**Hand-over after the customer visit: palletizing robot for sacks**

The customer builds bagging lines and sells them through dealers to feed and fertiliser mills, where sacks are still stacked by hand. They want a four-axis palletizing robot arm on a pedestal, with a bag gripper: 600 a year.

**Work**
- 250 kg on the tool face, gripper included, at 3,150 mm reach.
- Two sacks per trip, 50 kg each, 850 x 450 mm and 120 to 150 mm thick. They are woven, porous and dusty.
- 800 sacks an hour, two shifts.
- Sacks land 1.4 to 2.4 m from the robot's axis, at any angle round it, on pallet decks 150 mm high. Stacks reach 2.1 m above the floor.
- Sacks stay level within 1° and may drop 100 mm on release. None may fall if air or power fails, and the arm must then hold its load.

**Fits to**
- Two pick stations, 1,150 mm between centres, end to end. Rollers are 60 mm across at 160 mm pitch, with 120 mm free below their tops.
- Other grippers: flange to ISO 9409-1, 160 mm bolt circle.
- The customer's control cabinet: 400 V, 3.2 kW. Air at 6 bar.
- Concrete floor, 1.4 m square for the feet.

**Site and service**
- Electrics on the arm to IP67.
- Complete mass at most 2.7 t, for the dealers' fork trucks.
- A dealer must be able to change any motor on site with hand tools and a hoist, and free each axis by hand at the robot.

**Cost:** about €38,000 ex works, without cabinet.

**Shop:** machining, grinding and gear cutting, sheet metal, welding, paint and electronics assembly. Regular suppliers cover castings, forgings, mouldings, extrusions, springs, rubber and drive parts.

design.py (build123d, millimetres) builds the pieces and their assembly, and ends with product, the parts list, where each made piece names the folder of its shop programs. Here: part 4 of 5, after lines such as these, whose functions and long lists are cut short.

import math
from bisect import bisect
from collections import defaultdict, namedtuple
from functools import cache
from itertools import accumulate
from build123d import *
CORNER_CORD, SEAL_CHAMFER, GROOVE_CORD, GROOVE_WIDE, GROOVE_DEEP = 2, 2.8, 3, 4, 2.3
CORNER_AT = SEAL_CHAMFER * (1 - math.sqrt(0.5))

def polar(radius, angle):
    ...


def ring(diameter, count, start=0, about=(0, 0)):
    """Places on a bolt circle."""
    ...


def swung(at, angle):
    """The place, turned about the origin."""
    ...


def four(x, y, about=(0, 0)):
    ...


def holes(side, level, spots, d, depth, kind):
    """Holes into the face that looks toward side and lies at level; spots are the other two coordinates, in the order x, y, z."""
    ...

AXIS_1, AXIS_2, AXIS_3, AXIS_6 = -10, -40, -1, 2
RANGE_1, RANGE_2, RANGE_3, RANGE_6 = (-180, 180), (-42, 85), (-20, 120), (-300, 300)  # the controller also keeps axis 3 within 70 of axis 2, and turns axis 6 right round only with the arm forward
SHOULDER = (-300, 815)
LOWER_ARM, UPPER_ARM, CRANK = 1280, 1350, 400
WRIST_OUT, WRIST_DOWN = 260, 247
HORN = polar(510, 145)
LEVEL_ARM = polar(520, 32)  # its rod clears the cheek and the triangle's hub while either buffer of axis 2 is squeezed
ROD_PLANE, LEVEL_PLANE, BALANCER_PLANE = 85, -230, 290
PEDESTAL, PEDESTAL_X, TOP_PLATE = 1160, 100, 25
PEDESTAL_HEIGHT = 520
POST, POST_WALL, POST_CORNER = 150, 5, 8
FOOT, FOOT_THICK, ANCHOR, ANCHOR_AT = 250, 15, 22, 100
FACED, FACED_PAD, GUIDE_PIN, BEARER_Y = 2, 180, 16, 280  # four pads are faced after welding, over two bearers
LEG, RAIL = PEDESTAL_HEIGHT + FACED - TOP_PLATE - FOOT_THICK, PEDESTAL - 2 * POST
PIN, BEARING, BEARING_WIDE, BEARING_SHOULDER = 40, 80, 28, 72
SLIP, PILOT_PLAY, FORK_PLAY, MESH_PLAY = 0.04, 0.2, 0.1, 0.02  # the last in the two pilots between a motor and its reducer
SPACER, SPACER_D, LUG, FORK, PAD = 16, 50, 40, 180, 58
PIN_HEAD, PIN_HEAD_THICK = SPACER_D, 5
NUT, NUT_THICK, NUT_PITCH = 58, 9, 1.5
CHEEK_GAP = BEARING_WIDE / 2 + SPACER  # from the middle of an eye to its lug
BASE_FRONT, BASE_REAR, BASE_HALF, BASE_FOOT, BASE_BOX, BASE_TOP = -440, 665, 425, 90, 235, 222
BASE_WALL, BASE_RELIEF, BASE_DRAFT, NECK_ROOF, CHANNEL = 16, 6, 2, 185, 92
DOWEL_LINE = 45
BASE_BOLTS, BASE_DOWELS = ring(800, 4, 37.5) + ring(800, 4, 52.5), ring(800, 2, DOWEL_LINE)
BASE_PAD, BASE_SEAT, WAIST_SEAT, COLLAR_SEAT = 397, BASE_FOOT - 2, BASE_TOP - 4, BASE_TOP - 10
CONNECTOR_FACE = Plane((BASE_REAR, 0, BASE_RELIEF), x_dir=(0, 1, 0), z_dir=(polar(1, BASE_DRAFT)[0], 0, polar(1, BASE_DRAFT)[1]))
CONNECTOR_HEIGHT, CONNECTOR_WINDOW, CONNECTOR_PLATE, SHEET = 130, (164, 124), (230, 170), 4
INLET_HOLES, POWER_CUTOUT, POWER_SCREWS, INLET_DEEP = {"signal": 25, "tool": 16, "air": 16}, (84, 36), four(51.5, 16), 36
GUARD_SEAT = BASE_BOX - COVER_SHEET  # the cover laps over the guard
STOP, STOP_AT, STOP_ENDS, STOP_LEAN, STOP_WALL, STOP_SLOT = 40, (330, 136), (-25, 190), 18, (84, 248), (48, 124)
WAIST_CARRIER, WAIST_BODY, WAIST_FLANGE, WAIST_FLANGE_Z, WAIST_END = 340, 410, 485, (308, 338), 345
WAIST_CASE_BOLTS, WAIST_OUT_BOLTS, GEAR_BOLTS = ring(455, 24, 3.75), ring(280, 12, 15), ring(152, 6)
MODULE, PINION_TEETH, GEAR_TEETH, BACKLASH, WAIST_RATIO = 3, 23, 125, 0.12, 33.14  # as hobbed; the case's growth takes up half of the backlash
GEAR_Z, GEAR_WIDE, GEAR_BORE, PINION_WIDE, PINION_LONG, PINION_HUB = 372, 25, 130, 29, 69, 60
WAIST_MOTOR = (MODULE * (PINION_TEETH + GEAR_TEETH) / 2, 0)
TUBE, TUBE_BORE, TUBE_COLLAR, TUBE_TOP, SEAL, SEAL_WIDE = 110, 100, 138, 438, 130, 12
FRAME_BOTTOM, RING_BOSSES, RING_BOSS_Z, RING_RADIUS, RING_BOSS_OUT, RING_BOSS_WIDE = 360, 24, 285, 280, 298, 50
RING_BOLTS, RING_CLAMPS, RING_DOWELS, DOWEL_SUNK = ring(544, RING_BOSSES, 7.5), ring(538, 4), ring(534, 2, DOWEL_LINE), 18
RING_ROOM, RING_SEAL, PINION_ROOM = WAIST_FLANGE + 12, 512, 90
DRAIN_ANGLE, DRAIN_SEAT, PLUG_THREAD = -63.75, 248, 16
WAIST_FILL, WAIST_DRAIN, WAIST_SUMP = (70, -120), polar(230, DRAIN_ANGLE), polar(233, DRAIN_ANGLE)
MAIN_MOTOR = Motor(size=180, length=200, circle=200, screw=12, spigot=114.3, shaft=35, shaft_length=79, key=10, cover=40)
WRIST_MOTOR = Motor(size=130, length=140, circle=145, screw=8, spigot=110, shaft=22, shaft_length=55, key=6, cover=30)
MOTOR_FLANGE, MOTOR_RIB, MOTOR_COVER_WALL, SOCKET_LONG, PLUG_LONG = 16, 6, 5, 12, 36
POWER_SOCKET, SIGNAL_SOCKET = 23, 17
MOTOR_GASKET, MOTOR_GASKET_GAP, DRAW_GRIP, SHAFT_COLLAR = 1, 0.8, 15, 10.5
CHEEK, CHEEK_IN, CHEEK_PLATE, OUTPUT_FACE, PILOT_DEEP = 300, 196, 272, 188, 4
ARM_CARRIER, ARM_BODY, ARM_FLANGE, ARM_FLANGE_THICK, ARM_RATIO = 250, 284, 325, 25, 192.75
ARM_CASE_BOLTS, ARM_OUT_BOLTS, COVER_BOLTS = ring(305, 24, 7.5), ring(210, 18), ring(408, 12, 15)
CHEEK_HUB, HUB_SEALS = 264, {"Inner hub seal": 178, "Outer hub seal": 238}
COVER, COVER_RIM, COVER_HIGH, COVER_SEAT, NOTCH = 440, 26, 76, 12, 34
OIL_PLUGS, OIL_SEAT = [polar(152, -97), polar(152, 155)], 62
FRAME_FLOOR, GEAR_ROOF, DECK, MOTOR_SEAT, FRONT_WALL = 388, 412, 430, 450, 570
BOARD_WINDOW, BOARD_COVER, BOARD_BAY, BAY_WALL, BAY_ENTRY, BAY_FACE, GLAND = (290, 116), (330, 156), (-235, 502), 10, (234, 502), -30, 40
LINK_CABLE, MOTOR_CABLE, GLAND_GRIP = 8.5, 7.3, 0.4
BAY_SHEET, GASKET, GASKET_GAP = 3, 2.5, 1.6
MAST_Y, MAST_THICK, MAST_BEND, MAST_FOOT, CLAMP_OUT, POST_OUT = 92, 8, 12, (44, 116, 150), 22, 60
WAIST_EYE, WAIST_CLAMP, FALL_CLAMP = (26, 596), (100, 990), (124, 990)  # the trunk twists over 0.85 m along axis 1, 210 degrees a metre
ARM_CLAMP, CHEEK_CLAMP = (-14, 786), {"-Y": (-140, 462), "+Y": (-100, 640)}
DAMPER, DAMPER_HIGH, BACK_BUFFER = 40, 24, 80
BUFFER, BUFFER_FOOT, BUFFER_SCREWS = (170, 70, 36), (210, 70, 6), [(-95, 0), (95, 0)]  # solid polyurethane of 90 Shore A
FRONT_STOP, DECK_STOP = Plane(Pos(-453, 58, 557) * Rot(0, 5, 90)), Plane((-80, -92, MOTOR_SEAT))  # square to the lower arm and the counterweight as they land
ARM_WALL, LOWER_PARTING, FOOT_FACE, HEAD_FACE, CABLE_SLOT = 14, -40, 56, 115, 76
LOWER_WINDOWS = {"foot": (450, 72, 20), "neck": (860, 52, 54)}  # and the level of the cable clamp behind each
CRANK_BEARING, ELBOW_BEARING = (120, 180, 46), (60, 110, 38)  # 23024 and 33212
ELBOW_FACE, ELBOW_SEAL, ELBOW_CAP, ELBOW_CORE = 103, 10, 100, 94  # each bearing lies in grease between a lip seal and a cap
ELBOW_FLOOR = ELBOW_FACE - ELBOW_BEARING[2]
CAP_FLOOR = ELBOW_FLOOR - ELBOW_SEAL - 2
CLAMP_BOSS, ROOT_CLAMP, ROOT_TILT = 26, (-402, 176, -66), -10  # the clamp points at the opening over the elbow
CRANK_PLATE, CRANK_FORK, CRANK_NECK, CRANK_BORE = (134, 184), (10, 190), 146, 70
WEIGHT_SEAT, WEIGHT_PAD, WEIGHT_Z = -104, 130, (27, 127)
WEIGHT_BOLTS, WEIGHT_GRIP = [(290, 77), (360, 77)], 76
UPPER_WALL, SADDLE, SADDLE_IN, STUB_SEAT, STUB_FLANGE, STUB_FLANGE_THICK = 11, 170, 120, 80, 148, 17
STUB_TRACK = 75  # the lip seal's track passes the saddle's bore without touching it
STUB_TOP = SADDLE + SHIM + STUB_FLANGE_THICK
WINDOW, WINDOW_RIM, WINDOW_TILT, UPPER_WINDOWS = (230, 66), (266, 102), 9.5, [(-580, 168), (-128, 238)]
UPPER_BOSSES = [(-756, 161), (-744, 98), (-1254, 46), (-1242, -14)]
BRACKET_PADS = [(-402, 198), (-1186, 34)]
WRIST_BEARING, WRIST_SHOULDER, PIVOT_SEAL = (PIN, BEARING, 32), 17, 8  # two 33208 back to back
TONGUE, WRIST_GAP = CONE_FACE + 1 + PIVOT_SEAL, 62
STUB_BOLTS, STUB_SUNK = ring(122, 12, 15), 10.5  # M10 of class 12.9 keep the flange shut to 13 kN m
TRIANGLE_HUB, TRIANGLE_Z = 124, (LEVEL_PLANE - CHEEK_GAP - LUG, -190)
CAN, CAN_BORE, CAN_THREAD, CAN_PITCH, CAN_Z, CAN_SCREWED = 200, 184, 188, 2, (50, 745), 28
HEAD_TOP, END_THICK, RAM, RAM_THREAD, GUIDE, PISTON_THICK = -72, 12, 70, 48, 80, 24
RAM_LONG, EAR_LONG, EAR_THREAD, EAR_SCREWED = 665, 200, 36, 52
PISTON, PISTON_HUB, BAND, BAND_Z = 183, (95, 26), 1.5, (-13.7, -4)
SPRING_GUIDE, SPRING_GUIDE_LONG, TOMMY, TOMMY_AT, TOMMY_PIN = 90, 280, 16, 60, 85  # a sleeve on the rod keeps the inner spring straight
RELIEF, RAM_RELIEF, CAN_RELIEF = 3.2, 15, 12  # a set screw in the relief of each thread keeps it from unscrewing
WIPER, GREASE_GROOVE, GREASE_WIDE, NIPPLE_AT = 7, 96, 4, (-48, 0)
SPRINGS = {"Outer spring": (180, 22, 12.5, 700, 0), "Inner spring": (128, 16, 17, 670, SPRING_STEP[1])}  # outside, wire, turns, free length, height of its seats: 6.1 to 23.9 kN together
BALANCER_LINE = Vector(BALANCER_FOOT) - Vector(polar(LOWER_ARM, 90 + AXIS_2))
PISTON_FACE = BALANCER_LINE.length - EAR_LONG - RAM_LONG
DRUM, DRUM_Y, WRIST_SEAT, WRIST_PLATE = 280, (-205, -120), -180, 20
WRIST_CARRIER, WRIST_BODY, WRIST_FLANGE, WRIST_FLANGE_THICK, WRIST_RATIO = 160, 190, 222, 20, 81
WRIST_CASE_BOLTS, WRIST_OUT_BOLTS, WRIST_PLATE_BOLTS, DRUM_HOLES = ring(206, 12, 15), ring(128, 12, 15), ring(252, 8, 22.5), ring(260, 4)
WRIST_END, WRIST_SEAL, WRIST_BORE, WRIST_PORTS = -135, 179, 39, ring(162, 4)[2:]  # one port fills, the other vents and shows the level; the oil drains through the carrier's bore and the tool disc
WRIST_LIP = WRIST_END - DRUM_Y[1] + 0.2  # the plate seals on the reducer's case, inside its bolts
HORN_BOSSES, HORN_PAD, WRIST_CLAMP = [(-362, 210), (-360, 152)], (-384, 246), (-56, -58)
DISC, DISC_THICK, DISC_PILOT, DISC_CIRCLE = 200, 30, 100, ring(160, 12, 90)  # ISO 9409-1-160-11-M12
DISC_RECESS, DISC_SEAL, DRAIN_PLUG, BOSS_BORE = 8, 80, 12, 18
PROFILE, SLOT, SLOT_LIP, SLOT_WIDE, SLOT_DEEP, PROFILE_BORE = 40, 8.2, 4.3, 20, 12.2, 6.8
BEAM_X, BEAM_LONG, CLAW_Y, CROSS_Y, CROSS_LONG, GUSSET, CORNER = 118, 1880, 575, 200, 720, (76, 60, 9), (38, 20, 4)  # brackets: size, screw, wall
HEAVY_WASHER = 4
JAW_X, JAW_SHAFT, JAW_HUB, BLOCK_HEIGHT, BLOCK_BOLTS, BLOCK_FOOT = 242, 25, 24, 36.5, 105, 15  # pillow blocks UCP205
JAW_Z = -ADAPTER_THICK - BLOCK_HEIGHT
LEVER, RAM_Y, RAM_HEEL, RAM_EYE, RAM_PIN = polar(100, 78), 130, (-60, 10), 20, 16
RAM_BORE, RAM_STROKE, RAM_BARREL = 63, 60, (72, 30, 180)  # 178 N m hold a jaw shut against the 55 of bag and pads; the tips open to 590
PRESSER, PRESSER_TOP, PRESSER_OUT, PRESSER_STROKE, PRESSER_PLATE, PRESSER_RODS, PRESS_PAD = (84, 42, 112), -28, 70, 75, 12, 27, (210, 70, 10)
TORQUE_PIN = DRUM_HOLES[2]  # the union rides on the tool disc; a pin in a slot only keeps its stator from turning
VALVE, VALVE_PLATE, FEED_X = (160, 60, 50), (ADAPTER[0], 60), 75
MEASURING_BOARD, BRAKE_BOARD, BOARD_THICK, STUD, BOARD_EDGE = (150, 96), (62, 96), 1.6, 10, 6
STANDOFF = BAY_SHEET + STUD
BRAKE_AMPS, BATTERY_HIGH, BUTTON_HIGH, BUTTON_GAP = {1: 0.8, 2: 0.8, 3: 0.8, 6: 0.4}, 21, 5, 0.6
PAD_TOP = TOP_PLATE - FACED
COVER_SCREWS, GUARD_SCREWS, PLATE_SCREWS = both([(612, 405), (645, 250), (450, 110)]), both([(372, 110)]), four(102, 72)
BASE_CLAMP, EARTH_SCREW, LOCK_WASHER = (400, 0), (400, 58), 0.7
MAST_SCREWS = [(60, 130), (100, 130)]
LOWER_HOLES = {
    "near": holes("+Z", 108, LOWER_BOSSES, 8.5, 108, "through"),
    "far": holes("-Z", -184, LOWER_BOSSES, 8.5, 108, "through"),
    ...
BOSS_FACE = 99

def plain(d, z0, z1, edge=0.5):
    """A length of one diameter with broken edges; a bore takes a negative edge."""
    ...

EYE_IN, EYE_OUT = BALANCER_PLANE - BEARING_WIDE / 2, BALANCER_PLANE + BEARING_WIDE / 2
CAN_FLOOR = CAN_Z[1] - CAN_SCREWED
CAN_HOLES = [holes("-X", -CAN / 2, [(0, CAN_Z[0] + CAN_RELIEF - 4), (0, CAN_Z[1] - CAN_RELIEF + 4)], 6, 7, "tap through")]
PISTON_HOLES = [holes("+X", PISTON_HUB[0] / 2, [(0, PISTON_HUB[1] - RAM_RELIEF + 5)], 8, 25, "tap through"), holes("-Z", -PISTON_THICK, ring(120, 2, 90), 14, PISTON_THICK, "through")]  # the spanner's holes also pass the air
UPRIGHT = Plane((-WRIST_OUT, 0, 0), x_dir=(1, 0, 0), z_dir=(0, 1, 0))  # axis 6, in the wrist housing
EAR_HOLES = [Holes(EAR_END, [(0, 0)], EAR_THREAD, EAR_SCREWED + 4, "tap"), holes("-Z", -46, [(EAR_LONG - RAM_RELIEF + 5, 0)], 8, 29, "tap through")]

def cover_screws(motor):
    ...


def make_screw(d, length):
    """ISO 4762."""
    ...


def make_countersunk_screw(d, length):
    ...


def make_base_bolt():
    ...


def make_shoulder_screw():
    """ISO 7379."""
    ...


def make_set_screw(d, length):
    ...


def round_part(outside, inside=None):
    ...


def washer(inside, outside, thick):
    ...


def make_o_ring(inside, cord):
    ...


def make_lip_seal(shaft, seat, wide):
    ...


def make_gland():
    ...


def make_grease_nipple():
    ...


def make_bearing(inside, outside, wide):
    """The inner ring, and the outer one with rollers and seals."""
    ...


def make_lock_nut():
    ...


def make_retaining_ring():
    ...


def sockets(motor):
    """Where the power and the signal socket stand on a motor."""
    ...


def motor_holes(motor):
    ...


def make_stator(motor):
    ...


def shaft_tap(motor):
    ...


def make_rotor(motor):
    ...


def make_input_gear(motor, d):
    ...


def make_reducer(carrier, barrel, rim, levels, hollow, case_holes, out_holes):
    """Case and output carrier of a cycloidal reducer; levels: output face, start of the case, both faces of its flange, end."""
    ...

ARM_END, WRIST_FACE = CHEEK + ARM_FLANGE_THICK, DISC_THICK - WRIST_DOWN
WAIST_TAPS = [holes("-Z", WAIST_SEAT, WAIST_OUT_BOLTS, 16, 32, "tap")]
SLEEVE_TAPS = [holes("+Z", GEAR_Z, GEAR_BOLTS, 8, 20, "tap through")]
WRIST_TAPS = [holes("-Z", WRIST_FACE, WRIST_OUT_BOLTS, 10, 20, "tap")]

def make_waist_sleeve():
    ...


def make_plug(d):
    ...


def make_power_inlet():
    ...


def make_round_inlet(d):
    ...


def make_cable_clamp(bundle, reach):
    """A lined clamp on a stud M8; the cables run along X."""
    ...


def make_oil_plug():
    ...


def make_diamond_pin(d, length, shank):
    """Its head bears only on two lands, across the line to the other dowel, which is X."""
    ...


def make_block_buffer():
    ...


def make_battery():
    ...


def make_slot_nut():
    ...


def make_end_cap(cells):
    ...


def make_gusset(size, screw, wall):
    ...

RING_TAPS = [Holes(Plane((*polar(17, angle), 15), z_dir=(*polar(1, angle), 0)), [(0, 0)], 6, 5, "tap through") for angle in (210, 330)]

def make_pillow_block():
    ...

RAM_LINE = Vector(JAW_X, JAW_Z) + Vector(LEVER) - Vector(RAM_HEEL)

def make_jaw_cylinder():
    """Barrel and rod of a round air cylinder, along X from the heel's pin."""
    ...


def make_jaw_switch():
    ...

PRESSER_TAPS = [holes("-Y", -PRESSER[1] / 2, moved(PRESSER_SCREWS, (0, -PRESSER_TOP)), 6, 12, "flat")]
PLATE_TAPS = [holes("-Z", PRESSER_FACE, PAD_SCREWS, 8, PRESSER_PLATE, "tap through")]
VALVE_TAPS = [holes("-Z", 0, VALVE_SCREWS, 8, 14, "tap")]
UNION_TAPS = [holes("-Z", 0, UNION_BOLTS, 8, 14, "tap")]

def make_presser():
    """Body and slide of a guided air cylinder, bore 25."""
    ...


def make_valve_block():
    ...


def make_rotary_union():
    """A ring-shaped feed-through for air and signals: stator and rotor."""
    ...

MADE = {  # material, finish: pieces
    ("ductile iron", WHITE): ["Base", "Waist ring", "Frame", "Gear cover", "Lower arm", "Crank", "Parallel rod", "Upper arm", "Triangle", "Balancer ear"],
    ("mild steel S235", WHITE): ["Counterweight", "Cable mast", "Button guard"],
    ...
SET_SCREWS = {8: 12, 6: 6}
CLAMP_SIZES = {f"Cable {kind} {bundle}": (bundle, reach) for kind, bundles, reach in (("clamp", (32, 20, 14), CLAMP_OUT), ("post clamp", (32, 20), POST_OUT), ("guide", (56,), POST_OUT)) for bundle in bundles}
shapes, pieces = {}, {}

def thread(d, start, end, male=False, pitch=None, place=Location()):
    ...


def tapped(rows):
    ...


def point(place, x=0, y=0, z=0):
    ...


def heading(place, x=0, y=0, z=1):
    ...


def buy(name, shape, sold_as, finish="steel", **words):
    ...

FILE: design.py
def list_parts():
    for (material, finish), names in MADE.items():
        for name in names:
            folder = name.lower().replace(" ", "_")
            shapes[name], pieces[name] = globals()["make_" + folder](), {"folder": folder, "material": material, "finish": finish}
    nut_seat = LUG + SPACER + BEARING_WIDE
    for name, threads in {
            "Rod pin": [thread(PIN, nut_seat, nut_seat + 12, True, NUT_PITCH)],
            "Wrist pin": [thread(PIN, FORK, FORK + 12, True, NUT_PITCH)],
            "Triangle shaft": [thread(PIN, -TRIANGLE_Z[0], 12 - TRIANGLE_Z[0], True, NUT_PITCH)],
            "Balancer tube": [thread(CAN_THREAD, CAN_Z[0], CAN_Z[0] + CAN_SCREWED, False, CAN_PITCH), thread(CAN_THREAD, CAN_Z[1], CAN_FLOOR, False, CAN_PITCH)],
            "Balancer head": [thread(CAN_THREAD, CAN_Z[0] + CAN_RELIEF, CAN_Z[0] + CAN_SCREWED, True, CAN_PITCH)],
            "Balancer end": [thread(CAN_THREAD, CAN_Z[1] - CAN_RELIEF, CAN_FLOOR, True, CAN_PITCH)],
            "Piston": [thread(RAM_THREAD, PISTON_HUB[1], -PISTON_THICK, False, CAN_PITCH)],
            "Balancer rod": [thread(RAM_THREAD, PISTON_HUB[1] - RAM_RELIEF, -PISTON_THICK, True, CAN_PITCH), thread(EAR_THREAD, RAM_LONG + RAM_RELIEF, RAM_LONG + EAR_SCREWED, True)],
            "Balancer ear": tapped(EAR_HOLES[:1])}.items():
        pieces[name]["threads"] = threads

    for name, motor, rating, grams in (("Main", MAIN_MOTOR, "5.5 kW 30 Nm (peak 75, brake 72) to 4000 rpm 14 A", (15500, 6500, 3000, 200)), ("Wrist", WRIST_MOTOR, "1.8 kW 8 Nm (peak 22, brake 12) to 4500 rpm 4 A", (5600, 2000, 1100, 200))):
        sold_as = f"AC servomotor {motor.size} flange 400 V {rating}, with resolver, PTC thermistor and 24 V brake"
        threads = tapped(motor_holes(motor)) + [thread(d, 2, SOCKET_LONG, True, 1, place) for place, d in zip(sockets(motor), (POWER_SOCKET, SIGNAL_SOCKET))]
        buy(f"{name} stator", make_stator(motor), sold_as, "#c9ccc6 paint", grams=grams[0], threads=threads)
        buy(f"{name} rotor", make_rotor(motor), sold_as, grams=grams[1], threads=tapped(shaft_tap(motor)))
        buy(f"{name} brake", washer(motor.shaft + 1, 0.6 * motor.size, 36), sold_as, "blackened steel", grams=grams[2])
        buy(f"{name} resolver", washer(motor.shaft + 1, motor.shaft + 30, 20), sold_as, "copper", grams=grams[3])

    sold_as = f"hollow cycloidal reducer RV-700CS, {WAIST_RATIO}:1, with main bearings and seal"
    case, carrier = make_reducer(WAIST_CARRIER, WAIST_BODY, WAIST_FLANGE, (WAIST_SEAT, 228, *WAIST_FLANGE_Z, WAIST_END), [(TUBE + 14, WAIST_SEAT), (TUBE + 14, 289.9), (150.1, 289.9), (150.1, 300.1), (140, 300.1), (140, WAIST_END)],
                                 [holes("+Z", WAIST_FLANGE_Z[1], WAIST_CASE_BOLTS, 13, 30, "through")], WAIST_TAPS)
    buy("Waist reducer case", case, sold_as, grams=42000)
    buy("Waist reducer carrier", carrier, sold_as, grams=70000, threads=tapped(WAIST_TAPS))
    buy("Waist reducer input", make_waist_sleeve(), sold_as, grams=3000, threads=tapped(SLEEVE_TAPS))
    sold_as = f"cycloidal reducer RV-500N, {ARM_RATIO}:1, through-bolted output, with main bearings and seal"
    case, carrier = make_reducer(ARM_CARRIER, ARM_BODY, ARM_FLANGE, (OUTPUT_FACE, CHEEK_IN + 2, CHEEK, ARM_END, ARM_END), [(0, OUTPUT_FACE), (0, 260), (53, 260), (53, ARM_END)],
                                 [holes("+Z", ARM_END, ARM_CASE_BOLTS, 13, ARM_FLANGE_THICK, "through")],
                                 [holes("+Z", ARM_END, ARM_OUT_BOLTS, 17, ARM_END - OUTPUT_FACE, "through"), holes("+Z", ARM_END, ARM_OUT_BOLTS, 26, 24, "flat")])
    buy("Arm reducer case", case, sold_as, grams=16000)
    buy("Arm reducer carrier", carrier, sold_as, grams=40000)
    buy("Arm reducer input", make_input_gear(MAIN_MOTOR, 52), sold_as, grams=1000)
    sold_as = f"cycloidal reducer RV-80E, {WRIST_RATIO}:1, with main bearings and seal"
    case, carrier = make_reducer(WRIST_CARRIER, WRIST_BODY, WRIST_FLANGE, (WRIST_FACE, DRUM_Y[0], WRIST_SEAT, WRIST_SEAT + WRIST_FLANGE_THICK, WRIST_END), [(WRIST_BORE, WRIST_FACE), (WRIST_BORE, WRIST_END)],
                                 [holes("-Z", WRIST_SEAT, WRIST_CASE_BOLTS, 9, WRIST_FLANGE_THICK, "through")], WRIST_TAPS)
    buy("Wrist reducer case", case, sold_as, grams=4700)
    buy("Wrist reducer carrier", carrier, sold_as, grams=8100, threads=tapped(WRIST_TAPS))
    buy("Wrist reducer input", make_input_gear(WRIST_MOTOR, 36), sold_as, grams=300)

    for name, sizes, sold_as in (("Pivot", (PIN, BEARING, BEARING_WIDE), "sealed spherical roller bearing BS2-2208"), ("Elbow", ELBOW_BEARING, "taper roller bearing 33212"),
                                 ("Wrist", WRIST_BEARING, "taper roller bearing 33208"), ("Crank", CRANK_BEARING, "sealed spherical roller bearing 23024")):
        for part, shape in zip(("inner", "outer"), make_bearing(*sizes)):
            buy(f"{name} bearing {part}", shape, sold_as, grams=round(shape.volume * 0.0058))
    buy("Lock nut", make_lock_nut(), "self-locking slotted nut GUK M40x1.5", threads=[thread(PIN, 0, NUT_THICK, False, NUT_PITCH)])
    buy("Retaining ring", make_retaining_ring(), "circlip DIN 472 80 x 2.5", "blackened steel", material="spring steel", flexible=True)
    buy("Pivot cap", round_part([(BEARING - 1, 18), (BEARING + 0.4, 19), (BEARING + 0.4, 24), (92, 24), (92, 26), (70, 30)], [(74, 18), (66, 27.5), (0, 27.5), (0, 30)]), "bearing cover cap 80", "#e6e5e3 plastic", material="TPE")
    buy("Gland", make_gland(), f"split multi-hole grommet {GLAND}, IP67, for one cable of {LINK_CABLE} and four of {MOTOR_CABLE}", "black rubber", material="rubber NBR")
    buy("Countersunk screw M8x20", make_countersunk_screw(8, 20), "ISO10642 M8x20", "zinc steel")
    buy("Base bolt", make_base_bolt(), "ISO4017 M24x120", "blackened steel")
    buy("Base washer", washer(25, 44, 4), "ISO7089 M24", "blackened steel")
    for d, length in SET_SCREWS.items():
        buy(f"Set screw M{d}", make_set_screw(d, length), f"ISO4026 M{d}x{length}", "blackened steel")
    buy("Shoulder screw", make_shoulder_screw(), "shoulder screw ISO 7379 16 x 20, M12", "blackened steel", threads=[thread(12, -RAM_EYE, -RAM_EYE - 18, True)])
    buy("Heavy washer", washer(8.4, 21, HEAVY_WASHER), "thick washer DIN 7349 8.4", "zinc steel")
    buy("Pinion washer", washer(13.5, 44, HEAVY_WASHER), "large washer ISO 7094 12")
    buy("Washer M6", washer(6.4, 12, GASKET_GAP), "ISO7089 M6", "zinc steel")
    buy("Lock washer", washer(6.4, 11, LOCK_WASHER), "serrated lock washer DIN 6798 A 6.4", "zinc steel")
    buy("Standoff", round_part([(7, 0), (7, 0.8), (6, 0.8), (6, STUD)], [(0, 0), (0, 2), (4, 2), (4, STUD)]), f"tapped weld stud ISO 13918 IT M4 x 6 x {STUD}", material="mild steel S235", threads=[thread(4, STUD, 2)])
    for d, length in ((8, 30), (8, 50), (12, 30), (GUIDE_PIN, 40), (GUIDE_PIN, 70)):
        buy(f"Dowel {d}x{length}", round_part(plain(d, 0, length, d / 10)), f"ISO2338 {d}x{length}")  # hardened, m6, as ISO 8734
    for d, length, shank in ((8, 30, DOWEL_SUNK), (GUIDE_PIN, 40, PAD_TOP - 1)):
        buy(f"Diamond pin {d}x{length}", make_diamond_pin(d, length, shank), f"diamond dowel pin {d} x {length}, hardened and ground, with press-fit shank")
    buy("Slotted pin", round_part(plain(TOMMY + SLIP, 0, TOMMY_PIN, 1.5), plain(10, 0, TOMMY_PIN, -0.5)), f"slotted pin ISO 8752 {TOMMY} x {TOMMY_PIN}", "blackened steel", material="spring steel")
    corners = {"Motor": MAIN_MOTOR.spigot, "Cover": ARM_FLANGE, "Arm case": ARM_BODY, "Waist case": WAIST_BODY, "Collar": TUBE_COLLAR, "Wrist motor": WRIST_MOTOR.spigot, "Wrist plate": WRIST_FLANGE + 4}
    grooves = {**HUB_SEALS, "Waist ring seal": RING_SEAL, "Wrist case seal": WRIST_SEAL, "Tool disc seal": DISC_SEAL}
    for name, inside, cord in (*((f"{name} seal", round(d), CORNER_CORD) for name, d in corners.items()), *((name, d - GROOVE_CORD, GROOVE_CORD) for name, d in grooves.items())):
        buy(name, make_o_ring(inside, cord), f"ORING {inside}x{cord}", "black rubber", material="rubber NBR")
    for name, sizes in (("Lip seal", (TUBE, SEAL, SEAL_WIDE)), ("Elbow seal", (STUB_TRACK, ELBOW_BEARING[1], ELBOW_SEAL)), ("Pivot seal", (SPACER_D, BEARING, PIVOT_SEAL))):
        buy(name, make_lip_seal(*sizes), "radial lip seal DIN 3760 {} x {} x {}".format(*sizes), "black rubber", material="rubber NBR")
    buy("Elbow cap", round_part(plain(ELBOW_CAP + 0.4, 0, ELBOW_SEAL), [(0, 0), (0, 3), (ELBOW_CAP - 8, 3), (ELBOW_CAP - 8, ELBOW_SEAL)]), f"sealing cap VK {ELBOW_CAP} x {ELBOW_SEAL}", "black rubber", material="rubber NBR")
    buy("Rod wiper", make_lip_seal(RAM, GUIDE, WIPER), f"rod wiper {RAM} x {GUIDE} x {WIPER}", "black rubber", material="rubber NBR")
    buy("Guide band", washer(CAN_BORE - 2 * BAND, CAN_BORE - 0.1, BAND_Z[1] - BAND_Z[0]), f"piston guide tape 9.7 x {BAND}, bronze-filled PTFE, cut for a bore of {CAN_BORE}", "bronze", material="PTFE", flexible=True)
    buy("Grease nipple", make_grease_nipple(), "grease nipple DIN 71412 A M6", "zinc steel", threads=[thread(6, 0, -5, True)])
    for name, finish in (("Oil plug", "blackened steel"), ("Level plug", "zinc steel")):
        buy(name, make_oil_plug(), f"{name.lower()} M16 with sealing ring", finish, threads=[thread(PLUG_THREAD, 0, -PLUG_THREAD, True)])
    buy("Drain plug", make_set_screw(PLUG_THREAD, DRAIN_PLUG), "taper oil plug M16 with hexagon socket, coated with sealant", "blackened steel", threads=[thread(PLUG_THREAD, 0, -DRAIN_PLUG, True)])
    buy("Damper", round_part([(8, -10), (8, 0), (DAMPER, 0), (DAMPER - 4, DAMPER_HIGH, 4)]), "polyurethane buffer 40 x 24, stud M8", "black rubber", grams=55, threads=[thread(8, 0, -10, True)])
    buy("Round buffer", round_part([(12, -20), (12, 0), (BACK_BUFFER, 0), (BACK_BUFFER - 4, BACK_BUFFER, 6)]), f"polyurethane buffer {BACK_BUFFER} x {BACK_BUFFER}, 90 Shore A, on a steel plate, stud M12", "black rubber",
        grams=640, threads=[thread(12, 0, -20, True)])
    buy("Block buffer", make_block_buffer(), "polyurethane buffer rail {} x {} x {}, 90 Shore A, on a steel foot".format(*BUFFER), "#cfcabb plastic", grams=1100)
    for name, d in (("Power", POWER_SOCKET), ("Signal", SIGNAL_SOCKET)):
        buy(f"{name} plug", make_plug(d), f"M{d} {name.lower()} plug IP67", "zinc steel", grams=4 * d, threads=[thread(d, 0, SOCKET_LONG - 2, False, 1)])
    buy("Power inlet", make_power_inlet(), "heavy-duty modular bulkhead connector 16B, three 4-pole modules 40 A 830 V and one of 16 A, with potted rear shell, IP67 on both sides", "grey paint", grams=420)
    for name, sold_as in (("signal", "M23 panel socket, 16 pins, with rear gland, IP67"), ("tool", "M12 panel socket, 4 pins, with rear gland, IP67"), ("air", "bulkhead push-in fitting 10 mm")):
        buy(f"{name.title()} inlet", make_round_inlet(INLET_HOLES[name]), sold_as, "zinc steel", grams=3 * INLET_HOLES[name], threads=[thread(INLET_HOLES[name], 0, -INLET_DEEP, True, 1.5)])
    for name, (bundle, reach) in CLAMP_SIZES.items():
        buy(name, make_cable_clamp(bundle, reach), f"lined {name.lower()} mm, {reach} high, stud M8", "zinc steel", grams=2 * bundle + reach - CLAMP_OUT, threads=[thread(8, 0, -10, True)])
    buy("Battery", make_battery(), "lithium primary battery pack 3.6 V 5.2 Ah with fuse and lead", "blue plastic", grams=70)
    buy("Button boot", round_part([(8, -5), (14, -3), (14, 0), (11.6, 0), (11.6, BAY_SHEET), (12.6, BAY_SHEET), (10, BAY_SHEET + 0.8), (5, BAY_SHEET + 0.8), (4, STANDOFF - BUTTON_HIGH - BUTTON_GAP)]), "sealing boot for a push button, 10 mm hole", "black rubber", material="silicone")
    buy("Slot nut", make_slot_nut(), "heavy slot nut 8 M8 with neck", "zinc steel", threads=[thread(8, -0.8, -11)])
    for name, cells in (("Long", 2), ("Cross", 1)):
        buy(f"{name} beam cap", make_end_cap(cells), f"profile end cap {PROFILE} x {cells * PROFILE}", "#38363a plastic", material="PA6")
    buy("Gusset", make_gusset(*GUSSET), "profile angle bracket 80 x 80 x 40", "aluminium", grams=170)
    buy("Corner bracket", make_gusset(*CORNER), "profile angle bracket 40 x 40 x 40", "aluminium", grams=60)
    housing, insert = make_pillow_block()
    buy("Pillow block", housing, "pillow block bearing UCP205", "dark grey paint", grams=680)
    buy("Pillow block ring", insert, "pillow block bearing UCP205", grams=110, threads=tapped(RING_TAPS))
    sold_as = f"round air cylinder {RAM_BORE} x {RAM_STROKE}, 6 bar"
    for name, shape, grams in zip(("Jaw cylinder", "Jaw cylinder rod"), make_jaw_cylinder(), (1250, 600)):
        buy(name, shape, sold_as, "stainless steel", grams=grams)
    buy("Jaw switch", make_jaw_switch(), "magnetic cylinder switch 24 V, PNP", "black plastic", grams=6)
    for name, shape, grams, rows in zip(("Presser", "Presser slide"), make_presser(), (750, 450), (PRESSER_TAPS, PLATE_TAPS)):
        buy(name, shape, f"guided air cylinder 25 x {PRESSER_STROKE}, 6 bar", "aluminium", grams=grams, threads=tapped(rows))
    buy("Valve block", make_valve_block(), "valve terminal 24 V 6 W, four 5/2 valves, check valve, inputs, bus node, IP67", "aluminium", grams=1100, threads=tapped(VALVE_TAPS))
    stator, rotor = make_rotary_union()
    buy("Union stator", stator, "rotary union with slip ring, 1 air way, 4 tracks 2 A, IP67", "aluminium", grams=1700)
    buy("Union rotor", rotor, "rotary union with slip ring, 1 air way, 4 tracks 2 A, IP67", "aluminium", grams=1500, threads=tapped(UNION_TAPS))


# Where the links stand

FLIP, SIDEWAYS = Rot(180, 0, 0), Plane.XZ.location
ON_BASE = Pos(0, 0, PEDESTAL_HEIGHT)
ON_INLETS = ON_BASE * CONNECTOR_FACE.location * Pos(0, CONNECTOR_HEIGHT)
ON_FRAME = ON_BASE * Rot(0, 0, AXIS_1)
ON_BAY = ON_FRAME * SIDEWAYS * Pos(*BOARD_BAY, -CHEEK - GASKET_GAP - BAY_SHEET)
ON_GLAND = ON_FRAME * Plane.YZ.location * Pos(*BAY_ENTRY, BOARD_BAY[0] + BOARD_WINDOW[0] / 2) * FLIP
ON_SHOULDER = ON_FRAME * SIDEWAYS * Pos(*SHOULDER)
ON_LOWER = ON_SHOULDER * Rot(0, 0, 90 + AXIS_2)
ON_CRANK = ON_SHOULDER * Rot(0, 0, AXIS_3)
ON_ELBOW = ON_SHOULDER * Pos(*polar(LOWER_ARM, 90 + AXIS_2))
ON_UPPER = ON_ELBOW * Rot(0, 0, AXIS_3)
ON_WRIST = ON_ELBOW * Pos(*polar(-UPPER_ARM, AXIS_3))
ON_DRUM = ON_WRIST * UPRIGHT.location
ON_UNION = ON_DRUM * Pos(0, 0, -WRIST_DOWN)
ON_TOOL = ON_UNION * Rot(0, 0, AXIS_6)
ON_BALANCER = ON_ELBOW * Plane((0, 0, BALANCER_PLANE), x_dir=(0, 0, 1), z_dir=BALANCER_LINE).location
ON_MOTOR = {1: ON_FRAME * Pos(*WAIST_MOTOR, MOTOR_SEAT) * Rot(0, 0, 180), 2: ON_SHOULDER * Rot(0, 180, 0) * Pos(0, 0, CHEEK + COVER_HIGH),
            3: ON_SHOULDER * Pos(0, 0, CHEEK + COVER_HIGH), 6: ON_DRUM * Pos(0, 0, DRUM_Y[1] + WRIST_PLATE)}
ON_END = [ON_TOOL, ON_TOOL * Rot(0, 0, 180)]
ON_CLAW = [end * Pos(0, -CLAW_Y) for end in ON_END]
ON_HALF = dict(enumerate((claw * Rot(0, 0, turn) for claw in ON_CLAW for turn in (0, 180)), 1))
JAW = SIDEWAYS * Pos(JAW_X, JAW_Z)
HEEL = SIDEWAYS * Pos(*RAM_HEEL, RAM_Y)
JAW_RAM = HEEL * Rot(0, 0, math.degrees(math.atan2(RAM_LINE.Y, RAM_LINE.X)))
CLAMPS = {  # kind, body, place
    "base": ("clamp 32", "base", ON_BASE * Pos(*BASE_CLAMP, 26)),
    "eye": ("guide 56", "frame", ON_FRAME * SIDEWAYS * Pos(*WAIST_EYE, -MAST_Y) * Rot(0, 0, 90)),
    "waist": ("post clamp 32", "frame", ON_FRAME * SIDEWAYS * Pos(*WAIST_CLAMP, -MAST_Y) * Rot(0, 0, 90)),
    "fall": ("post clamp 32", "frame", ON_FRAME * SIDEWAYS * Pos(*FALL_CLAMP, -MAST_Y - MAST_THICK) * Rot(0, 0, -90) * FLIP),
    "shoulder": ("clamp 20", "frame", ON_FRAME * SIDEWAYS * Pos(*ARM_CLAMP, -MAST_Y) * Rot(0, 0, 165)),
    "cheek 3": ("clamp 20", "frame", ON_FRAME * SIDEWAYS * Pos(*CHEEK_CLAMP["-Y"], CHEEK - 4)),
    "cheek 2": ("clamp 20", "frame", ON_FRAME * SIDEWAYS * Pos(*CHEEK_CLAMP["+Y"], 4 - CHEEK) * FLIP),
    "motor": ("clamp 20", "frame", ON_MOTOR[1] * Plane((-MAIN_MOTOR.size / 2, 0, MAIN_MOTOR.length - 14), x_dir=(0, 1, 0), z_dir=(-1, 0, 0)).location),
    **{name: ("clamp 20", "lower arm", ON_LOWER * Pos(*at) * FLIP) for name, at in LOWER_WINDOWS.items()},
    "root": ("clamp 20", "upper arm", ON_UPPER * Pos(*ROOT_CLAMP) * Rot(0, 0, ROOT_TILT)),
    "window": ("clamp 20", "upper arm", ON_UPPER * Pos(*UPPER_BOSSES[0], -BOSS_FACE) * Rot(0, 0, 15) * FLIP),
    "tip": ("clamp 20", "upper arm", ON_UPPER * Pos(BRACKET_PADS[1][0], BRACKET_PADS[1][1] - 22, -BOSS_FACE) * Rot(0, 0, 10) * FLIP),
    "wrist": ("post clamp 20", "wrist", ON_WRIST * Pos(*WRIST_CLAMP, -TONGUE) * Rot(0, 0, 10) * FLIP),
    **{f"feed {k}": ("clamp 14", "tool", claw * Pos(FEED_X, CROSS_Y, PROFILE / 2) * Rot(0, 0, 90)) for k, claw in enumerate(ON_CLAW, 1)}}


# Assembly, in its order. Screws are of class 12.9 on the reducers and the elbow and 8.8 elsewhere; all threads are set with thread locker.

places, bodies, joins, joints, loops, couples, drives, named = defaultdict(list), defaultdict(list), [], [], [], [], [], {}
benches = [[]]


def copy(piece, on, place):
    places[piece].append(place)
    bodies[on].append(name := f"{piece}-{len(places[piece])}")
    return name


def put(names, place, way=(0, 0, 1), travel=100, before=()):
    """A step of the order: the copies come from that way of the place, and before that by the moves named."""
    moves = [[v * Vector(move).length for v in heading(place, *move)] for move in (Vector(way).normalized() * travel, *before)]
    benches[-1].append({"put": names, **({"path": moves} if before else {"from": heading(place, *way), "travel": travel})})
    return names


def fit(piece, on, place, way=(0, 0, 1), travel=100, before=(), **held):
    """Puts one copy; held names its joins, such as press=[copies]."""
    name, = put([copy(piece, on, place)], place, way, travel, before)
    joins.extend([name, other, how] for how, others in held.items() for other in others)
    return name


def fit_all(piece, on, place, spots, way=(0, 0, 1), travel=100, before=()):
    return put([copy(piece, on, place * Pos(*at)) for at in spots], place, way, travel, before)


def screws(d, length, on, place, spots, z, under=False, before=()):
    """Cap screws whose heads bear at z of the place, from above or from under it."""
    piece = f"Screw M{d}x{length}"
    if piece not in pieces:
        buy(piece, make_screw(d, length), f"ISO4762 M{d}x{length}", "zinc steel")
    return put([copy(piece, on, place * Pos(*at, z) * Rot(180 * under, 0, 0)) for at in spots], place, (0, 0, 1 - 2 * under), length + 5, before)


def aside():
    benches.append([])


def bring(group, place, way=(0, 0, 1), travel=300, before=()):
    """Ends what was built aside, and puts it."""
    steps = benches.pop()
    benches[-1].append({"group": group, "steps": steps})
    put(["@" + group], place, way, travel, before)


def hinge(name, on, moves, place, way=1, **words):  # the linkages' pivots state no range, but only swing as far as their loops take them
    joints.append({"name": name, "type": "hinge", "on": on, "moves": moves, "at": point(place), "axis": heading(place, 0, 0, way), **words})


def loop(first, second, place):
    loops.append({"between": [first, second], "at": point(place), "axis": heading(place)})


def bearing(kind, seat, on, shaft_on, place):
    """Presses a bearing down to the place in its seat; gives its inner ring."""
    inner, outer = put([copy(f"{kind} bearing inner", shaft_on, place), copy(f"{kind} bearing outer", on, place)], place, travel=140)
    joins.append([outer, seat, "press"])
    return inner


def retain(eye, on, place):
    fit("Retaining ring", on, place * Pos(0, 0, BEARING_WIDE / 2), travel=30, snap=[eye])


def eye_bearing(eye, on, shaft_on, place):
    inner = bearing("Pivot", eye, on, shaft_on, place * Pos(0, 0, -BEARING_WIDE / 2))
    retain(eye, on, place)
    return inner


def thrust(size, eye, on, place):
    fit(f"{size} thrust ring", on, place, (0, 0, -1), 100, press=[eye])


def set_screw(d, on, place, row, floor):
    """Set screws in a row of radial holes, run in to the floor of a relief."""
    for at in row.spots:
        hole = row.plane.location * Pos(*at)
        fit(f"Set screw M{d}", on, place * hole * Pos(0, 0, floor / 2 + SET_SCREWS[d] - row.plane.origin.length), travel=40)


def lock_eye(eye, on, pin_on, place):
    fit("Lock nut", pin_on, place * Pos(0, 0, BEARING_WIDE / 2), travel=14)
    fit("Pivot cap", on, place, travel=12, press=[eye])


def fork_pin(fork, inners, on, place):
    """Pins a fork whose far face is the place."""
    fit("Fork pin", on, place, (0, 0, -1), FORK + 5, press=[fork, *inners])
    fit("Pin washer", on, place * Pos(0, 0, FORK), travel=20)
    screws(10, 20, on, place, [(0, 0)], FORK + PIN_HEAD_THICK)


def clamp(name, before=()):
    kind, on, place = CLAMPS[name]
    named[name] = fit(f"Cable {kind}", on, place, travel=330 if name in LOWER_WINDOWS else 20, before=before)

def servo(axis, on, gear):
    """A motor with its gear and cover, its seal, screws and plugs."""
    kind, part_of, motor = ("Wrist", "Wrist motor", WRIST_MOTOR) if axis == 6 else ("Main", "Motor", MAIN_MOTOR)
    place, turning = ON_MOTOR[axis], f"rotor {axis}"
    shaft = place * Rot(0, 0, 180 / PINION_TEETH)
    fit(f"{part_of} seal", on, place * Pos(0, 0, -CORNER_AT))
    aside()
    stator, rotor, *_ = put([copy(f"{kind} stator", on, place), copy(f"{kind} rotor", turning, shaft),
                             copy(f"{kind} brake", on, place * Pos(0, 0, motor.length - 36)), copy(f"{kind} resolver", on, place * Pos(0, 0, motor.length))], place)
    if axis == 1:
        shaft *= Pos(0, 0, -SHAFT_COLLAR - PINION_LONG)  # a screw in the shaft's end draws it against the collar
        driver = fit(gear, turning, shaft, (0, 0, -1))
        fit("Pinion washer", turning, shaft * FLIP)
        screws(motor.screw, 30, turning, shaft, [(0, 0)], -HEAVY_WASHER, under=True)
    else:
        driver = fit(gear, turning, shaft, (0, 0, -1))
        screws(motor.screw, 30, turning, shaft, [(0, 0)], -motor.shaft_length - DRAW_GRIP, under=True)
    fit(f"{part_of} gasket", on, place * Pos(0, 0, motor.length))
    fit(f"{part_of} cover", on, place * Pos(0, 0, motor.length + MOTOR_GASKET_GAP))
    screws(5, 35, on, place, cover_screws(motor), motor.length + MOTOR_GASKET_GAP + 24)
    bring(f"motor {axis}", place, travel=130)
    screws(motor.screw, 30, on, place, ring(motor.circle, 4, 45), MOTOR_FLANGE)
    for plug, socket in zip(("Power plug", "Signal plug"), sockets(motor)):
        named[plug, axis] = fit(plug, on, place * socket * Pos(0, 0, 2), travel=20)
    hinge(turning, on, turning, place * Pos(0, 0, 10))
    named["motor", axis] = [stator, rotor]
    return driver


def driven(axis, on, moves, place, pose, limits, rated, peak, speed, **words):
    hinge(f"axis {axis}", on, moves, place, range=[end - pose for end in limits], **words)
    drives.append({"joint": f"axis {axis}", "by": named["motor", axis], "rated": rated, "peak": peak, "speed": speed, "brake": True})


def build_pedestal():
    centre, post = Pos(PEDESTAL_X, 0, 0), (PEDESTAL - POST) / 2
    named["feet"] = fit_all("Pedestal foot", "base", centre, four(post, post))
    legs = [fit("Pedestal leg", "base", centre * Pos(*at, FOOT_THICK + LEG / 2), weld=[foot]) for at, foot in zip(four(post, post), named["feet"])]  # MAG fillet welds
    rails = [fit("Pedestal rail", "base", centre * Rot(0, 0, 90 * k) * Pos(post, 0, z) * Rot(90, 0, 0), (1, 0, 0), 250, weld=[legs[k - 1], legs[k]])
             for z in (FOOT_THICK + POST / 2 + 10, FOOT_THICK + LEG - POST / 2) for k in range(4)]
    bearers = [fit("Pedestal bearer", "base", centre * Pos(0, way * BEARER_Y, FOOT_THICK + LEG - POST / 2) * Plane.YZ.location, (0, 1, 0), 200, weld=rails[4::2]) for way in (1, -1)]
    top = fit("Pedestal top", "base", centre * Pos(0, 0, FOOT_THICK + LEG), weld=legs + rails[4:] + bearers)
    for pin, at in zip(("Dowel 16x40", "Diamond pin 16x40"), BASE_DOWELS):
        fit(pin, "base", ON_BASE * Pos(*at, 1 - PAD_TOP) * Rot(0, 0, DOWEL_LINE), press=[top])


def build_waist():
    aside()
    frame = named["frame"] = fit("Frame", "frame", ON_FRAME)
    fit("Lip seal", "frame", ON_FRAME * Pos(0, 0, GEAR_ROOF), (0, 0, -1), press=[frame])
    aside()
    housing = fit("Waist ring", "frame", ON_FRAME)
    for pin, at in zip(("Dowel 8x30", "Diamond pin 8x30"), RING_DOWELS):
        fit(pin, "frame", ON_FRAME * Pos(*at, FRAME_BOTTOM - DOWEL_SUNK) * Rot(0, 0, DOWEL_LINE), press=[housing])
    fit("Waist case seal", "frame", ON_FRAME * Pos(0, 0, WAIST_FLANGE_Z[0] - CORNER_AT))
    fit("Waist ring seal", "frame", ON_FRAME * Pos(0, 0, FRAME_BOTTOM - GROOVE_DEEP / 2))
    case, _, hub = put([copy("Waist reducer case", "frame", ON_FRAME), copy("Waist reducer carrier", "base", ON_BASE), copy("Waist reducer input", "centre gear", ON_FRAME)], ON_FRAME, travel=160)
    gear = fit("Centre gear", "centre gear", ON_FRAME * Pos(0, 0, GEAR_Z))
    screws(12, 50, "frame", ON_FRAME, WAIST_CASE_BOLTS, WAIST_FLANGE_Z[1])
    screws(8, 40, "centre gear", ON_FRAME, GEAR_BOLTS, GEAR_Z + GEAR_WIDE)
    fit("Oil plug", "frame", ON_FRAME * Pos(*WAIST_DRAIN, DRAIN_SEAT) * FLIP, travel=45)
    bring("waist gearbox", ON_FRAME, (0, 0, -1))
    screws(12, 80, "frame", ON_FRAME, RING_BOLTS, RING_BOSS_Z + 15, under=True)
    aside()
    base = fit("Base", "base", ON_BASE)
    fit("Cable tube", "base", ON_BASE, press=[base])
    fit("Collar seal", "base", ON_BASE * Pos(0, 0, WAIST_SEAT - CORNER_AT), travel=250)
    clamp("base")
    fit("Lock washer", "base", ON_BASE * Pos(*EARTH_SCREW, 26), travel=250)
    named["earth"], = screws(6, 16, "base", ON_BASE, [EARTH_SCREW], 26 + LOCK_WASHER)
    fit("Cable guard", "base", ON_BASE * Pos(0, 0, GUARD_SEAT), travel=200)
    screws(6, 12, "base", ON_BASE, GUARD_SCREWS, BASE_BOX)
    pivot = ON_BASE * Plane.YZ.offset(STOP_AT[0]).location * Pos(0, STOP_AT[1])
    fit("Stop pin", "stop pin", ON_BASE * Pos(STOP_AT[0], 0, STOP_AT[1]) * Rot(-STOP_LEAN, 0, 0), travel=150)
    fit("Dowel 16x70", "base", pivot * Pos(0, 0, -35), travel=80, press=[base])
    hinge("stop pin", "base", "stop pin", pivot, range=[0, 2 * STOP_LEAN])
    bring("base", ON_BASE, (0, 0, -1))
    screws(16, 60, "base", ON_BASE, WAIST_OUT_BOLTS, NECK_ROOF + 2, under=True)
    bring("waist", ON_BASE)
    for piece, z in (("Base washer", BASE_SEAT), ("Base bolt", BASE_SEAT + 4)):
        for way in (1, -1):
            fit_all(piece, "base", ON_BASE * Pos(0, 0, z), [at for at in BASE_BOLTS if way * at[1] > 0], travel=125, before=[(-250, way * 500, 0)])
    pinion = servo(1, "frame", "Waist pinion")
    driven(1, "base", "frame", ON_BASE * Pos(0, 0, WAIST_FLANGE_Z[0]), AXIS_1, RANGE_1, 4300, 10800, 95)
    hinge("centre gear", "frame", "centre gear", ON_BASE * Pos(0, 0, WAIST_FLANGE_Z[1]))
    couples.append({"follows": "centre gear", "drive": "axis 1", "ratio": -WAIST_RATIO, "between": [hub, "Waist reducer carrier-1"], "unit": True})
    couples.append({"follows": "rotor 1", "drive": "centre gear", "ratio": -GEAR_TEETH / PINION_TEETH, "between": [pinion, gear]})
    for stop in (FRONT_STOP, DECK_STOP):
        fit("Block buffer", "frame", ON_FRAME * stop.location)
        screws(8, 20, "frame", ON_FRAME * stop.location, BUFFER_SCREWS, BUFFER_FOOT[2])
    fit("Oil plug", "frame", ON_FRAME * Pos(*WAIST_FILL, DECK - 2), travel=30)
    for name in ("cheek 2", "cheek 3", "motor"):
        clamp(name)


def build_shoulder():
    """With 250 kg on the tool face, axis 2 after its balancer carries up to 4630 N m, and axis 3 up to 4390."""
    aside()
    arm = fit("Lower arm", "lower arm", ON_LOWER)
    for name in LOWER_WINDOWS:
        clamp(name)
    for side in (ON_ELBOW, ON_ELBOW * FLIP):
        fit("Elbow cap", "lower arm", side * Pos(0, 0, CAP_FLOOR), press=[arm])
        bearing("Elbow", arm, "lower arm", "upper arm", side * Pos(0, 0, ELBOW_FLOOR))
        fit("Elbow seal", "lower arm", side * Pos(0, 0, HEAD_FACE - ELBOW_SEAL), press=[arm])
    for piece, name in (("Damper", "damper 0"), ("Damper", "damper 1"), ("Round buffer", "spur")):
        fit(piece, "lower arm", ON_LOWER * LOWER_HOLES[name].plane.location * Pos(*LOWER_HOLES[name].spots[0]), travel=40)
    bearing("Crank", arm, "lower arm", "crank", ON_SHOULDER * Pos(0, 0, FOOT_FACE - CRANK_BEARING[2]))
    fit("Crank", "crank", ON_CRANK)
    fit("Counterweight", "crank", ON_CRANK, (0, -1, 0))
    screws(16, 100, "crank", ON_CRANK * SIDEWAYS, WEIGHT_BOLTS, WEIGHT_GRIP - WEIGHT_SEAT)
    for on, hub in (("lower arm", ON_LOWER * FLIP), ("crank", ON_CRANK)):
        for name in HUB_SEALS:
            fit(name, on, hub * Pos(0, 0, OUTPUT_FACE - GROOVE_DEEP / 2))
    bring("lower arm", ON_SHOULDER, (-0.1, 1, 0), 700)
    for axis, moves, link, pose, limits, other in ((2, "lower arm", ON_LOWER * FLIP, AXIS_2, RANGE_2, {"axis 3": 22 - AXIS_3}), (3, "crank", ON_CRANK, AXIS_3, RANGE_3, {"axis 2": 50 - AXIS_2})):
        side = ON_MOTOR[axis] * Pos(0, 0, -CHEEK - COVER_HIGH)
        fit("Arm case seal", "frame", side * Pos(0, 0, CHEEK - CORNER_AT))
        _, carrier = put([copy("Arm reducer case", "frame", side), copy("Arm reducer carrier", moves, link)], side, travel=150)
        screws(16, 140, moves, link, ARM_OUT_BOLTS, ARM_END - 24)
        screws(12, 45, "frame", side, ARM_CASE_BOLTS, ARM_END)  # last, so that the second case settles on the first one's line, within its pilot's play
        fit("Cover seal", "frame", side * Pos(0, 0, CHEEK + CORNER_AT))
        fit("Gear cover", "frame", side * Pos(0, 0, CHEEK))
        screws(12, 35, "frame", side, COVER_BOLTS, CHEEK + COVER_SEAT)
        for plug, at in zip(("Oil plug", "Level plug"), OIL_PLUGS):
            fit(plug, "frame", side * Pos(*at, CHEEK + OIL_SEAT), travel=30)
        gear = servo(axis, "frame", "Arm reducer input")
        driven(axis, "frame", moves, ON_SHOULDER * Pos(0, 0, (2 * axis - 5) * CHEEK_PLATE), pose, limits, 4900, 12250, 95, after=other)
        couples.append({"follows": f"rotor {axis}", "drive": f"axis {axis}", "ratio": (2 * axis - 5) * ARM_RATIO, "between": [gear, carrier], "unit": True})


def build_elbow():
    arm = fit("Upper arm", "upper arm", ON_UPPER, (0.5, 1, 0), 300)
    clamp("root", [(*swung((UPPER_WINDOWS[0][0] - ROOT_CLAMP[0], -8), -ROOT_TILT), 0), (0, 0, -150)])
    for piece, side in (("Balancer shaft", ON_UPPER), ("Triangle shaft", ON_UPPER * FLIP)):
        fit(piece, "upper arm", side, press=[arm])
        for turn in (0, 180):
            fit("Elbow shim", "upper arm", side * Pos(0, 0, SADDLE) * Rot(0, 0, turn), (0, 1, 0))
        screws(10, 30, "upper arm", side, STUB_BOLTS, STUB_TOP - STUB_SUNK)
    hinge("elbow", "lower arm", "upper arm", ON_ELBOW)
    low, high = (link * Pos(CRANK, 0, ROD_PLANE) for link in (ON_CRANK, ON_UPPER))
    aside()
    rod = fit("Parallel rod", "parallel rod", low * Rot(0, 0, 90 + AXIS_2 - AXIS_3))
    inners = []
    for on, place in (("crank", low), ("upper arm", high)):
        inners.append(eye_bearing(rod, "parallel rod", on, place))
        for size, side in (("Small", place), ("Large", place * FLIP)):
            thrust(size, rod, "parallel rod", side)
            fit("Spacer", on, side * Pos(0, 0, -CHEEK_GAP), (0, 0, -1), 30)
    bring("parallel rod", ON_CRANK, (1, 0, 0))
    for on, place, fork, inner, face in (("crank", low, "Crank-1", inners[0], CRANK_FORK[0]), ("upper arm", high, arm, inners[1], SADDLE - FORK)):
        fork_pin(fork, [inner], on, place * Pos(0, 0, face - ROD_PLANE))
    hinge("crank pin", "crank", "parallel rod", low)
    loop("parallel rod", "upper arm", high)
    aside()
    fit("Cable mast", "frame", ON_FRAME)
    for name in ("eye", "waist", "fall", "shoulder"):
        clamp(name)
    bring("cable mast", ON_FRAME, travel=20, before=[(0, 50, 0), (60, 0, 0), (0, 0, 110), (450, 0, 0)])
    screws(8, 20, "frame", ON_FRAME, MAST_SCREWS, MOTOR_SEAT + MAST_THICK)


def build_wrist():
    aside()
    housing = fit("Wrist housing", "wrist", ON_WRIST)
    fit("Wrist sleeve", "upper arm", ON_WRIST * Pos(0, 0, -WRIST_SHOULDER))
    inners = []
    for side in (ON_WRIST, ON_WRIST * FLIP):
        inners.append(bearing("Wrist", housing, "wrist", "upper arm", side * Pos(0, 0, WRIST_SHOULDER)))
        fit("Pivot seal", "wrist", side * Pos(0, 0, TONGUE - PIVOT_SEAL), press=[housing])
    fit("Wrist spacer", "upper arm", ON_WRIST * FLIP, travel=30)  # the seal holds it until the pin is in
    clamp("wrist")
    fit("Dowel 8x30", "wrist", ON_DRUM * Pos(*TORQUE_PIN, DRUM_Y[0] - 15), (0, 0, -1), press=[housing])
    _, carrier = put([copy("Wrist reducer case", "wrist", ON_DRUM), copy("Wrist reducer carrier", "tool", ON_DRUM * Rot(0, 0, AXIS_6))], ON_DRUM, travel=120)
    screws(8, 40, "wrist", ON_DRUM, WRIST_CASE_BOLTS, WRIST_SEAT + WRIST_FLANGE_THICK)
    fit("Wrist plate seal", "wrist", ON_DRUM * Pos(0, 0, DRUM_Y[1] - CORNER_AT))
    aside()
    fit("Wrist plate", "wrist", ON_DRUM * Pos(0, 0, DRUM_Y[1]))
    fit("Wrist case seal", "wrist", ON_DRUM * Pos(0, 0, (WRIST_END + DRUM_Y[1] + WRIST_LIP + GROOVE_DEEP) / 2), (0, 0, -1))
    bring("wrist plate", ON_DRUM, travel=100)
    screws(8, 35, "wrist", ON_MOTOR[6], WRIST_PLATE_BOLTS, 0)
    fit_all("Oil plug", "wrist", ON_MOTOR[6], WRIST_PORTS, travel=30)
    gear = servo(6, "wrist", "Wrist reducer input")
    aside()
    fit("Tool disc", "tool", ON_TOOL)
    fit("Tool disc seal", "tool", ON_TOOL * Pos(0, 0, DISC_THICK - GROOVE_DEEP / 2))
    fit("Drain plug", "tool", ON_TOOL * Pos(0, 0, DISC_RECESS) * FLIP, travel=30)
    bring("tool disc", ON_TOOL, (0, 0, -1), 100)
    screws(10, 35, "tool", ON_TOOL, WRIST_OUT_BOLTS, 12, under=True)
    put([copy("Union stator", "wrist", ON_UNION), copy("Union rotor", "tool", ON_TOOL)], ON_TOOL, (0, 0, -1))
    bring("wrist", ON_WRIST, (-1, 0, 0))
    fit("Wrist pin", "upper arm", ON_WRIST * Pos(0, 0, FORK / 2) * FLIP, (0, 0, -1), FORK + 20, press=["Upper arm-1", *inners])
    fit("Lock nut", "upper arm", ON_WRIST * FLIP * Pos(0, 0, FORK / 2), travel=20)
    hinge("wrist pivot", "upper arm", "wrist", ON_WRIST)
    driven(6, "wrist", "tool", ON_DRUM * Pos(0, 0, WRIST_SEAT), AXIS_6, RANGE_6, 550, 1500, 240, after={"axis 2": 25 - AXIS_2})  # drawn back, the combs would strike the balancer
    couples.append({"follows": "rotor 6", "drive": "axis 6", "ratio": WRIST_RATIO, "between": [gear, carrier], "unit": True})
    clamp("window")
    clamp("tip")


def level_rod(tube, on, line, centres, ends):
    """A welded rod along X of the line. ends: lug, its body, and whether it lies on the far side."""
    aside()
    pipe = fit(tube, on, line)
    spots = [line * Pos(x, 0) * Rot(0, 0, turn) * Rot(180 * (not far), 0, 0) for x, turn, (_, _, far) in zip((0, centres), (0, 180), ends)]
    eyes = [fit("Rod eye", on, place, (-1, 0, 0), 30, weld=[pipe]) for place in spots]  # TIG fillet welds
    inners = []
    for eye, end, place in zip(eyes, ends, spots):
        retain(eye, on, place * FLIP)
        inners.append(eye_bearing(eye, on, end[1], place))
        thrust("Large", eye, on, place)
        fit("Spacer", end[1], place * Pos(0, 0, -CHEEK_GAP), (0, 0, -1), 30)
    bring(on, line, (0, -1, 0), 150)
    for (lug, lug_on, _), eye, inner, place in zip(ends, eyes, inners, spots):
        fit("Rod pin", lug_on, place * Pos(0, 0, -CHEEK_GAP - LUG), (0, 0, -1), press=[lug, inner])
        lock_eye(eye, on, lug_on, place)
    hinge(f"{on} pin", ends[0][1], on, spots[0])
    loop(on, ends[1][1], spots[1])


def build_levelling():
    aside()
    triangle = fit("Triangle", "triangle", ON_ELBOW)
    inners = [bearing("Pivot", triangle, "triangle", "upper arm", ON_ELBOW * Pos(0, 0, TRIANGLE_Z[1] - BEARING_WIDE))]
    fit("Triangle sleeve", "upper arm", ON_ELBOW * Pos(0, 0, TRIANGLE_Z[0] + BEARING_WIDE), (0, 0, -1))
    inners.append(bearing("Pivot", triangle, "triangle", "upper arm", ON_ELBOW * Pos(0, 0, TRIANGLE_Z[0] + BEARING_WIDE) * FLIP))
    bring("triangle", ON_ELBOW, (0, 0, -1), 150)
    joins.extend([inner, "Triangle shaft-1", "press"] for inner in inners)
    fit("Lock nut", "upper arm", ON_ELBOW * Pos(0, 0, TRIANGLE_Z[0]) * FLIP, travel=20)
    hinge("triangle pivot", "upper arm", "triangle", ON_ELBOW * Pos(0, 0, sum(TRIANGLE_Z) / 2))
    level_rod("Lower level tube", "lower rod", ON_SHOULDER * Pos(*LEVEL_ARM, LEVEL_PLANE) * Rot(0, 0, 90 + AXIS_2), LOWER_ARM, [("Frame-1", "frame", True), (triangle, "triangle", True)])
    level_rod("Upper level tube", "upper rod", ON_ELBOW * Pos(*HORN, LEVEL_PLANE) * Rot(0, 0, 180 + AXIS_3), UPPER_ARM, [(triangle, "triangle", True), ("Wrist housing-1", "wrist", False)])


def build_balancer():
    """It is greased, and closed in a press. To fit or change it, a split collar between ear and end takes the springs' force."""
    top, foot = ON_ELBOW * Pos(0, 0, BALANCER_PLANE), ON_BALANCER * Pos(0, 0, BALANCER_LINE.length) * Rot(0, 90, 0)
    piston = ON_BALANCER * Pos(0, 0, PISTON_FACE)
    pin = fit("Rod pin", "frame", foot * Pos(0, 0, -CHEEK_GAP - LUG), (0, 0, -1), press=["Frame-1"])
    fit("Spacer", "frame", foot * Pos(0, 0, -CHEEK_GAP))
    aside()
    fit("Balancer tube", "balancer", ON_BALANCER)
    end = fit("Balancer end", "balancer", ON_BALANCER)
    fit("Guide bush", "balancer", ON_BALANCER, press=[end])
    fit("Rod wiper", "balancer", ON_BALANCER * Pos(0, 0, CAN_Z[1] + END_THICK - WIPER), press=[end])
    fit("Grease nipple", "balancer", ON_BALANCER * Pos(*NIPPLE_AT, CAN_Z[1] + END_THICK), travel=20)
    for name, (*_, seat) in SPRINGS.items():
        fit(name, "balancer", piston * Pos(0, 0, seat), (0, 0, -1), 700)
    aside()
    rod = fit("Balancer rod", "balancer rod", piston)
    fit("Piston", "balancer rod", piston, (0, 0, -1))
    set_screw(8, "balancer rod", piston, PISTON_HOLES[0], RAM_THREAD - RELIEF)
    fit("Guide sleeve", "balancer rod", piston, travel=700)
    fit("Slotted pin", "balancer rod", piston * Plane.YZ.location * Pos(0, TOMMY_AT, -TOMMY_PIN / 2), press=[rod])
    benches[-1].append({"put": [copy("Guide band", "balancer rod", piston * Pos(0, 0, BAND_Z[0]))], "in_place": "opened"})
    bring("piston", piston, (0, 0, -1), 950)
    ear = fit("Balancer ear", "balancer rod", foot, (-1, 0, 0))
    set_screw(8, "balancer rod", foot, EAR_HOLES[1], EAR_THREAD - RELIEF)
    head = fit("Balancer head", "balancer", ON_BALANCER, (0, 0, -1))
    set_screw(6, "balancer", ON_BALANCER, CAN_HOLES[0], CAN_THREAD - RELIEF)
    fit("Pin washer", "upper arm", ON_ELBOW * Pos(0, 0, EYE_OUT), (0, 0, -1), 140)
    eye_bearing(head, "balancer", "upper arm", top * FLIP)
    thrust("Large", head, "balancer", top)
    joins.append([eye_bearing(ear, "balancer rod", "frame", foot), pin, "press"])
    thrust("Small", ear, "balancer rod", foot)
    bring("balancer", top, travel=150)
    screws(10, 20, "upper arm", ON_ELBOW, [(0, 0)], EYE_OUT + PIN_HEAD_THICK)
    lock_eye(ear, "balancer rod", "frame", foot)
    hinge("balancer pin", "upper arm", "balancer", top)
    joints.append({"name": "balancer stroke", "type": "slide", "on": "balancer", "moves": "balancer rod", "at": point(ON_BALANCER, 0, 0, CAN_Z[1]), "axis": heading(ON_BALANCER)})
    loop("balancer rod", "frame", foot)
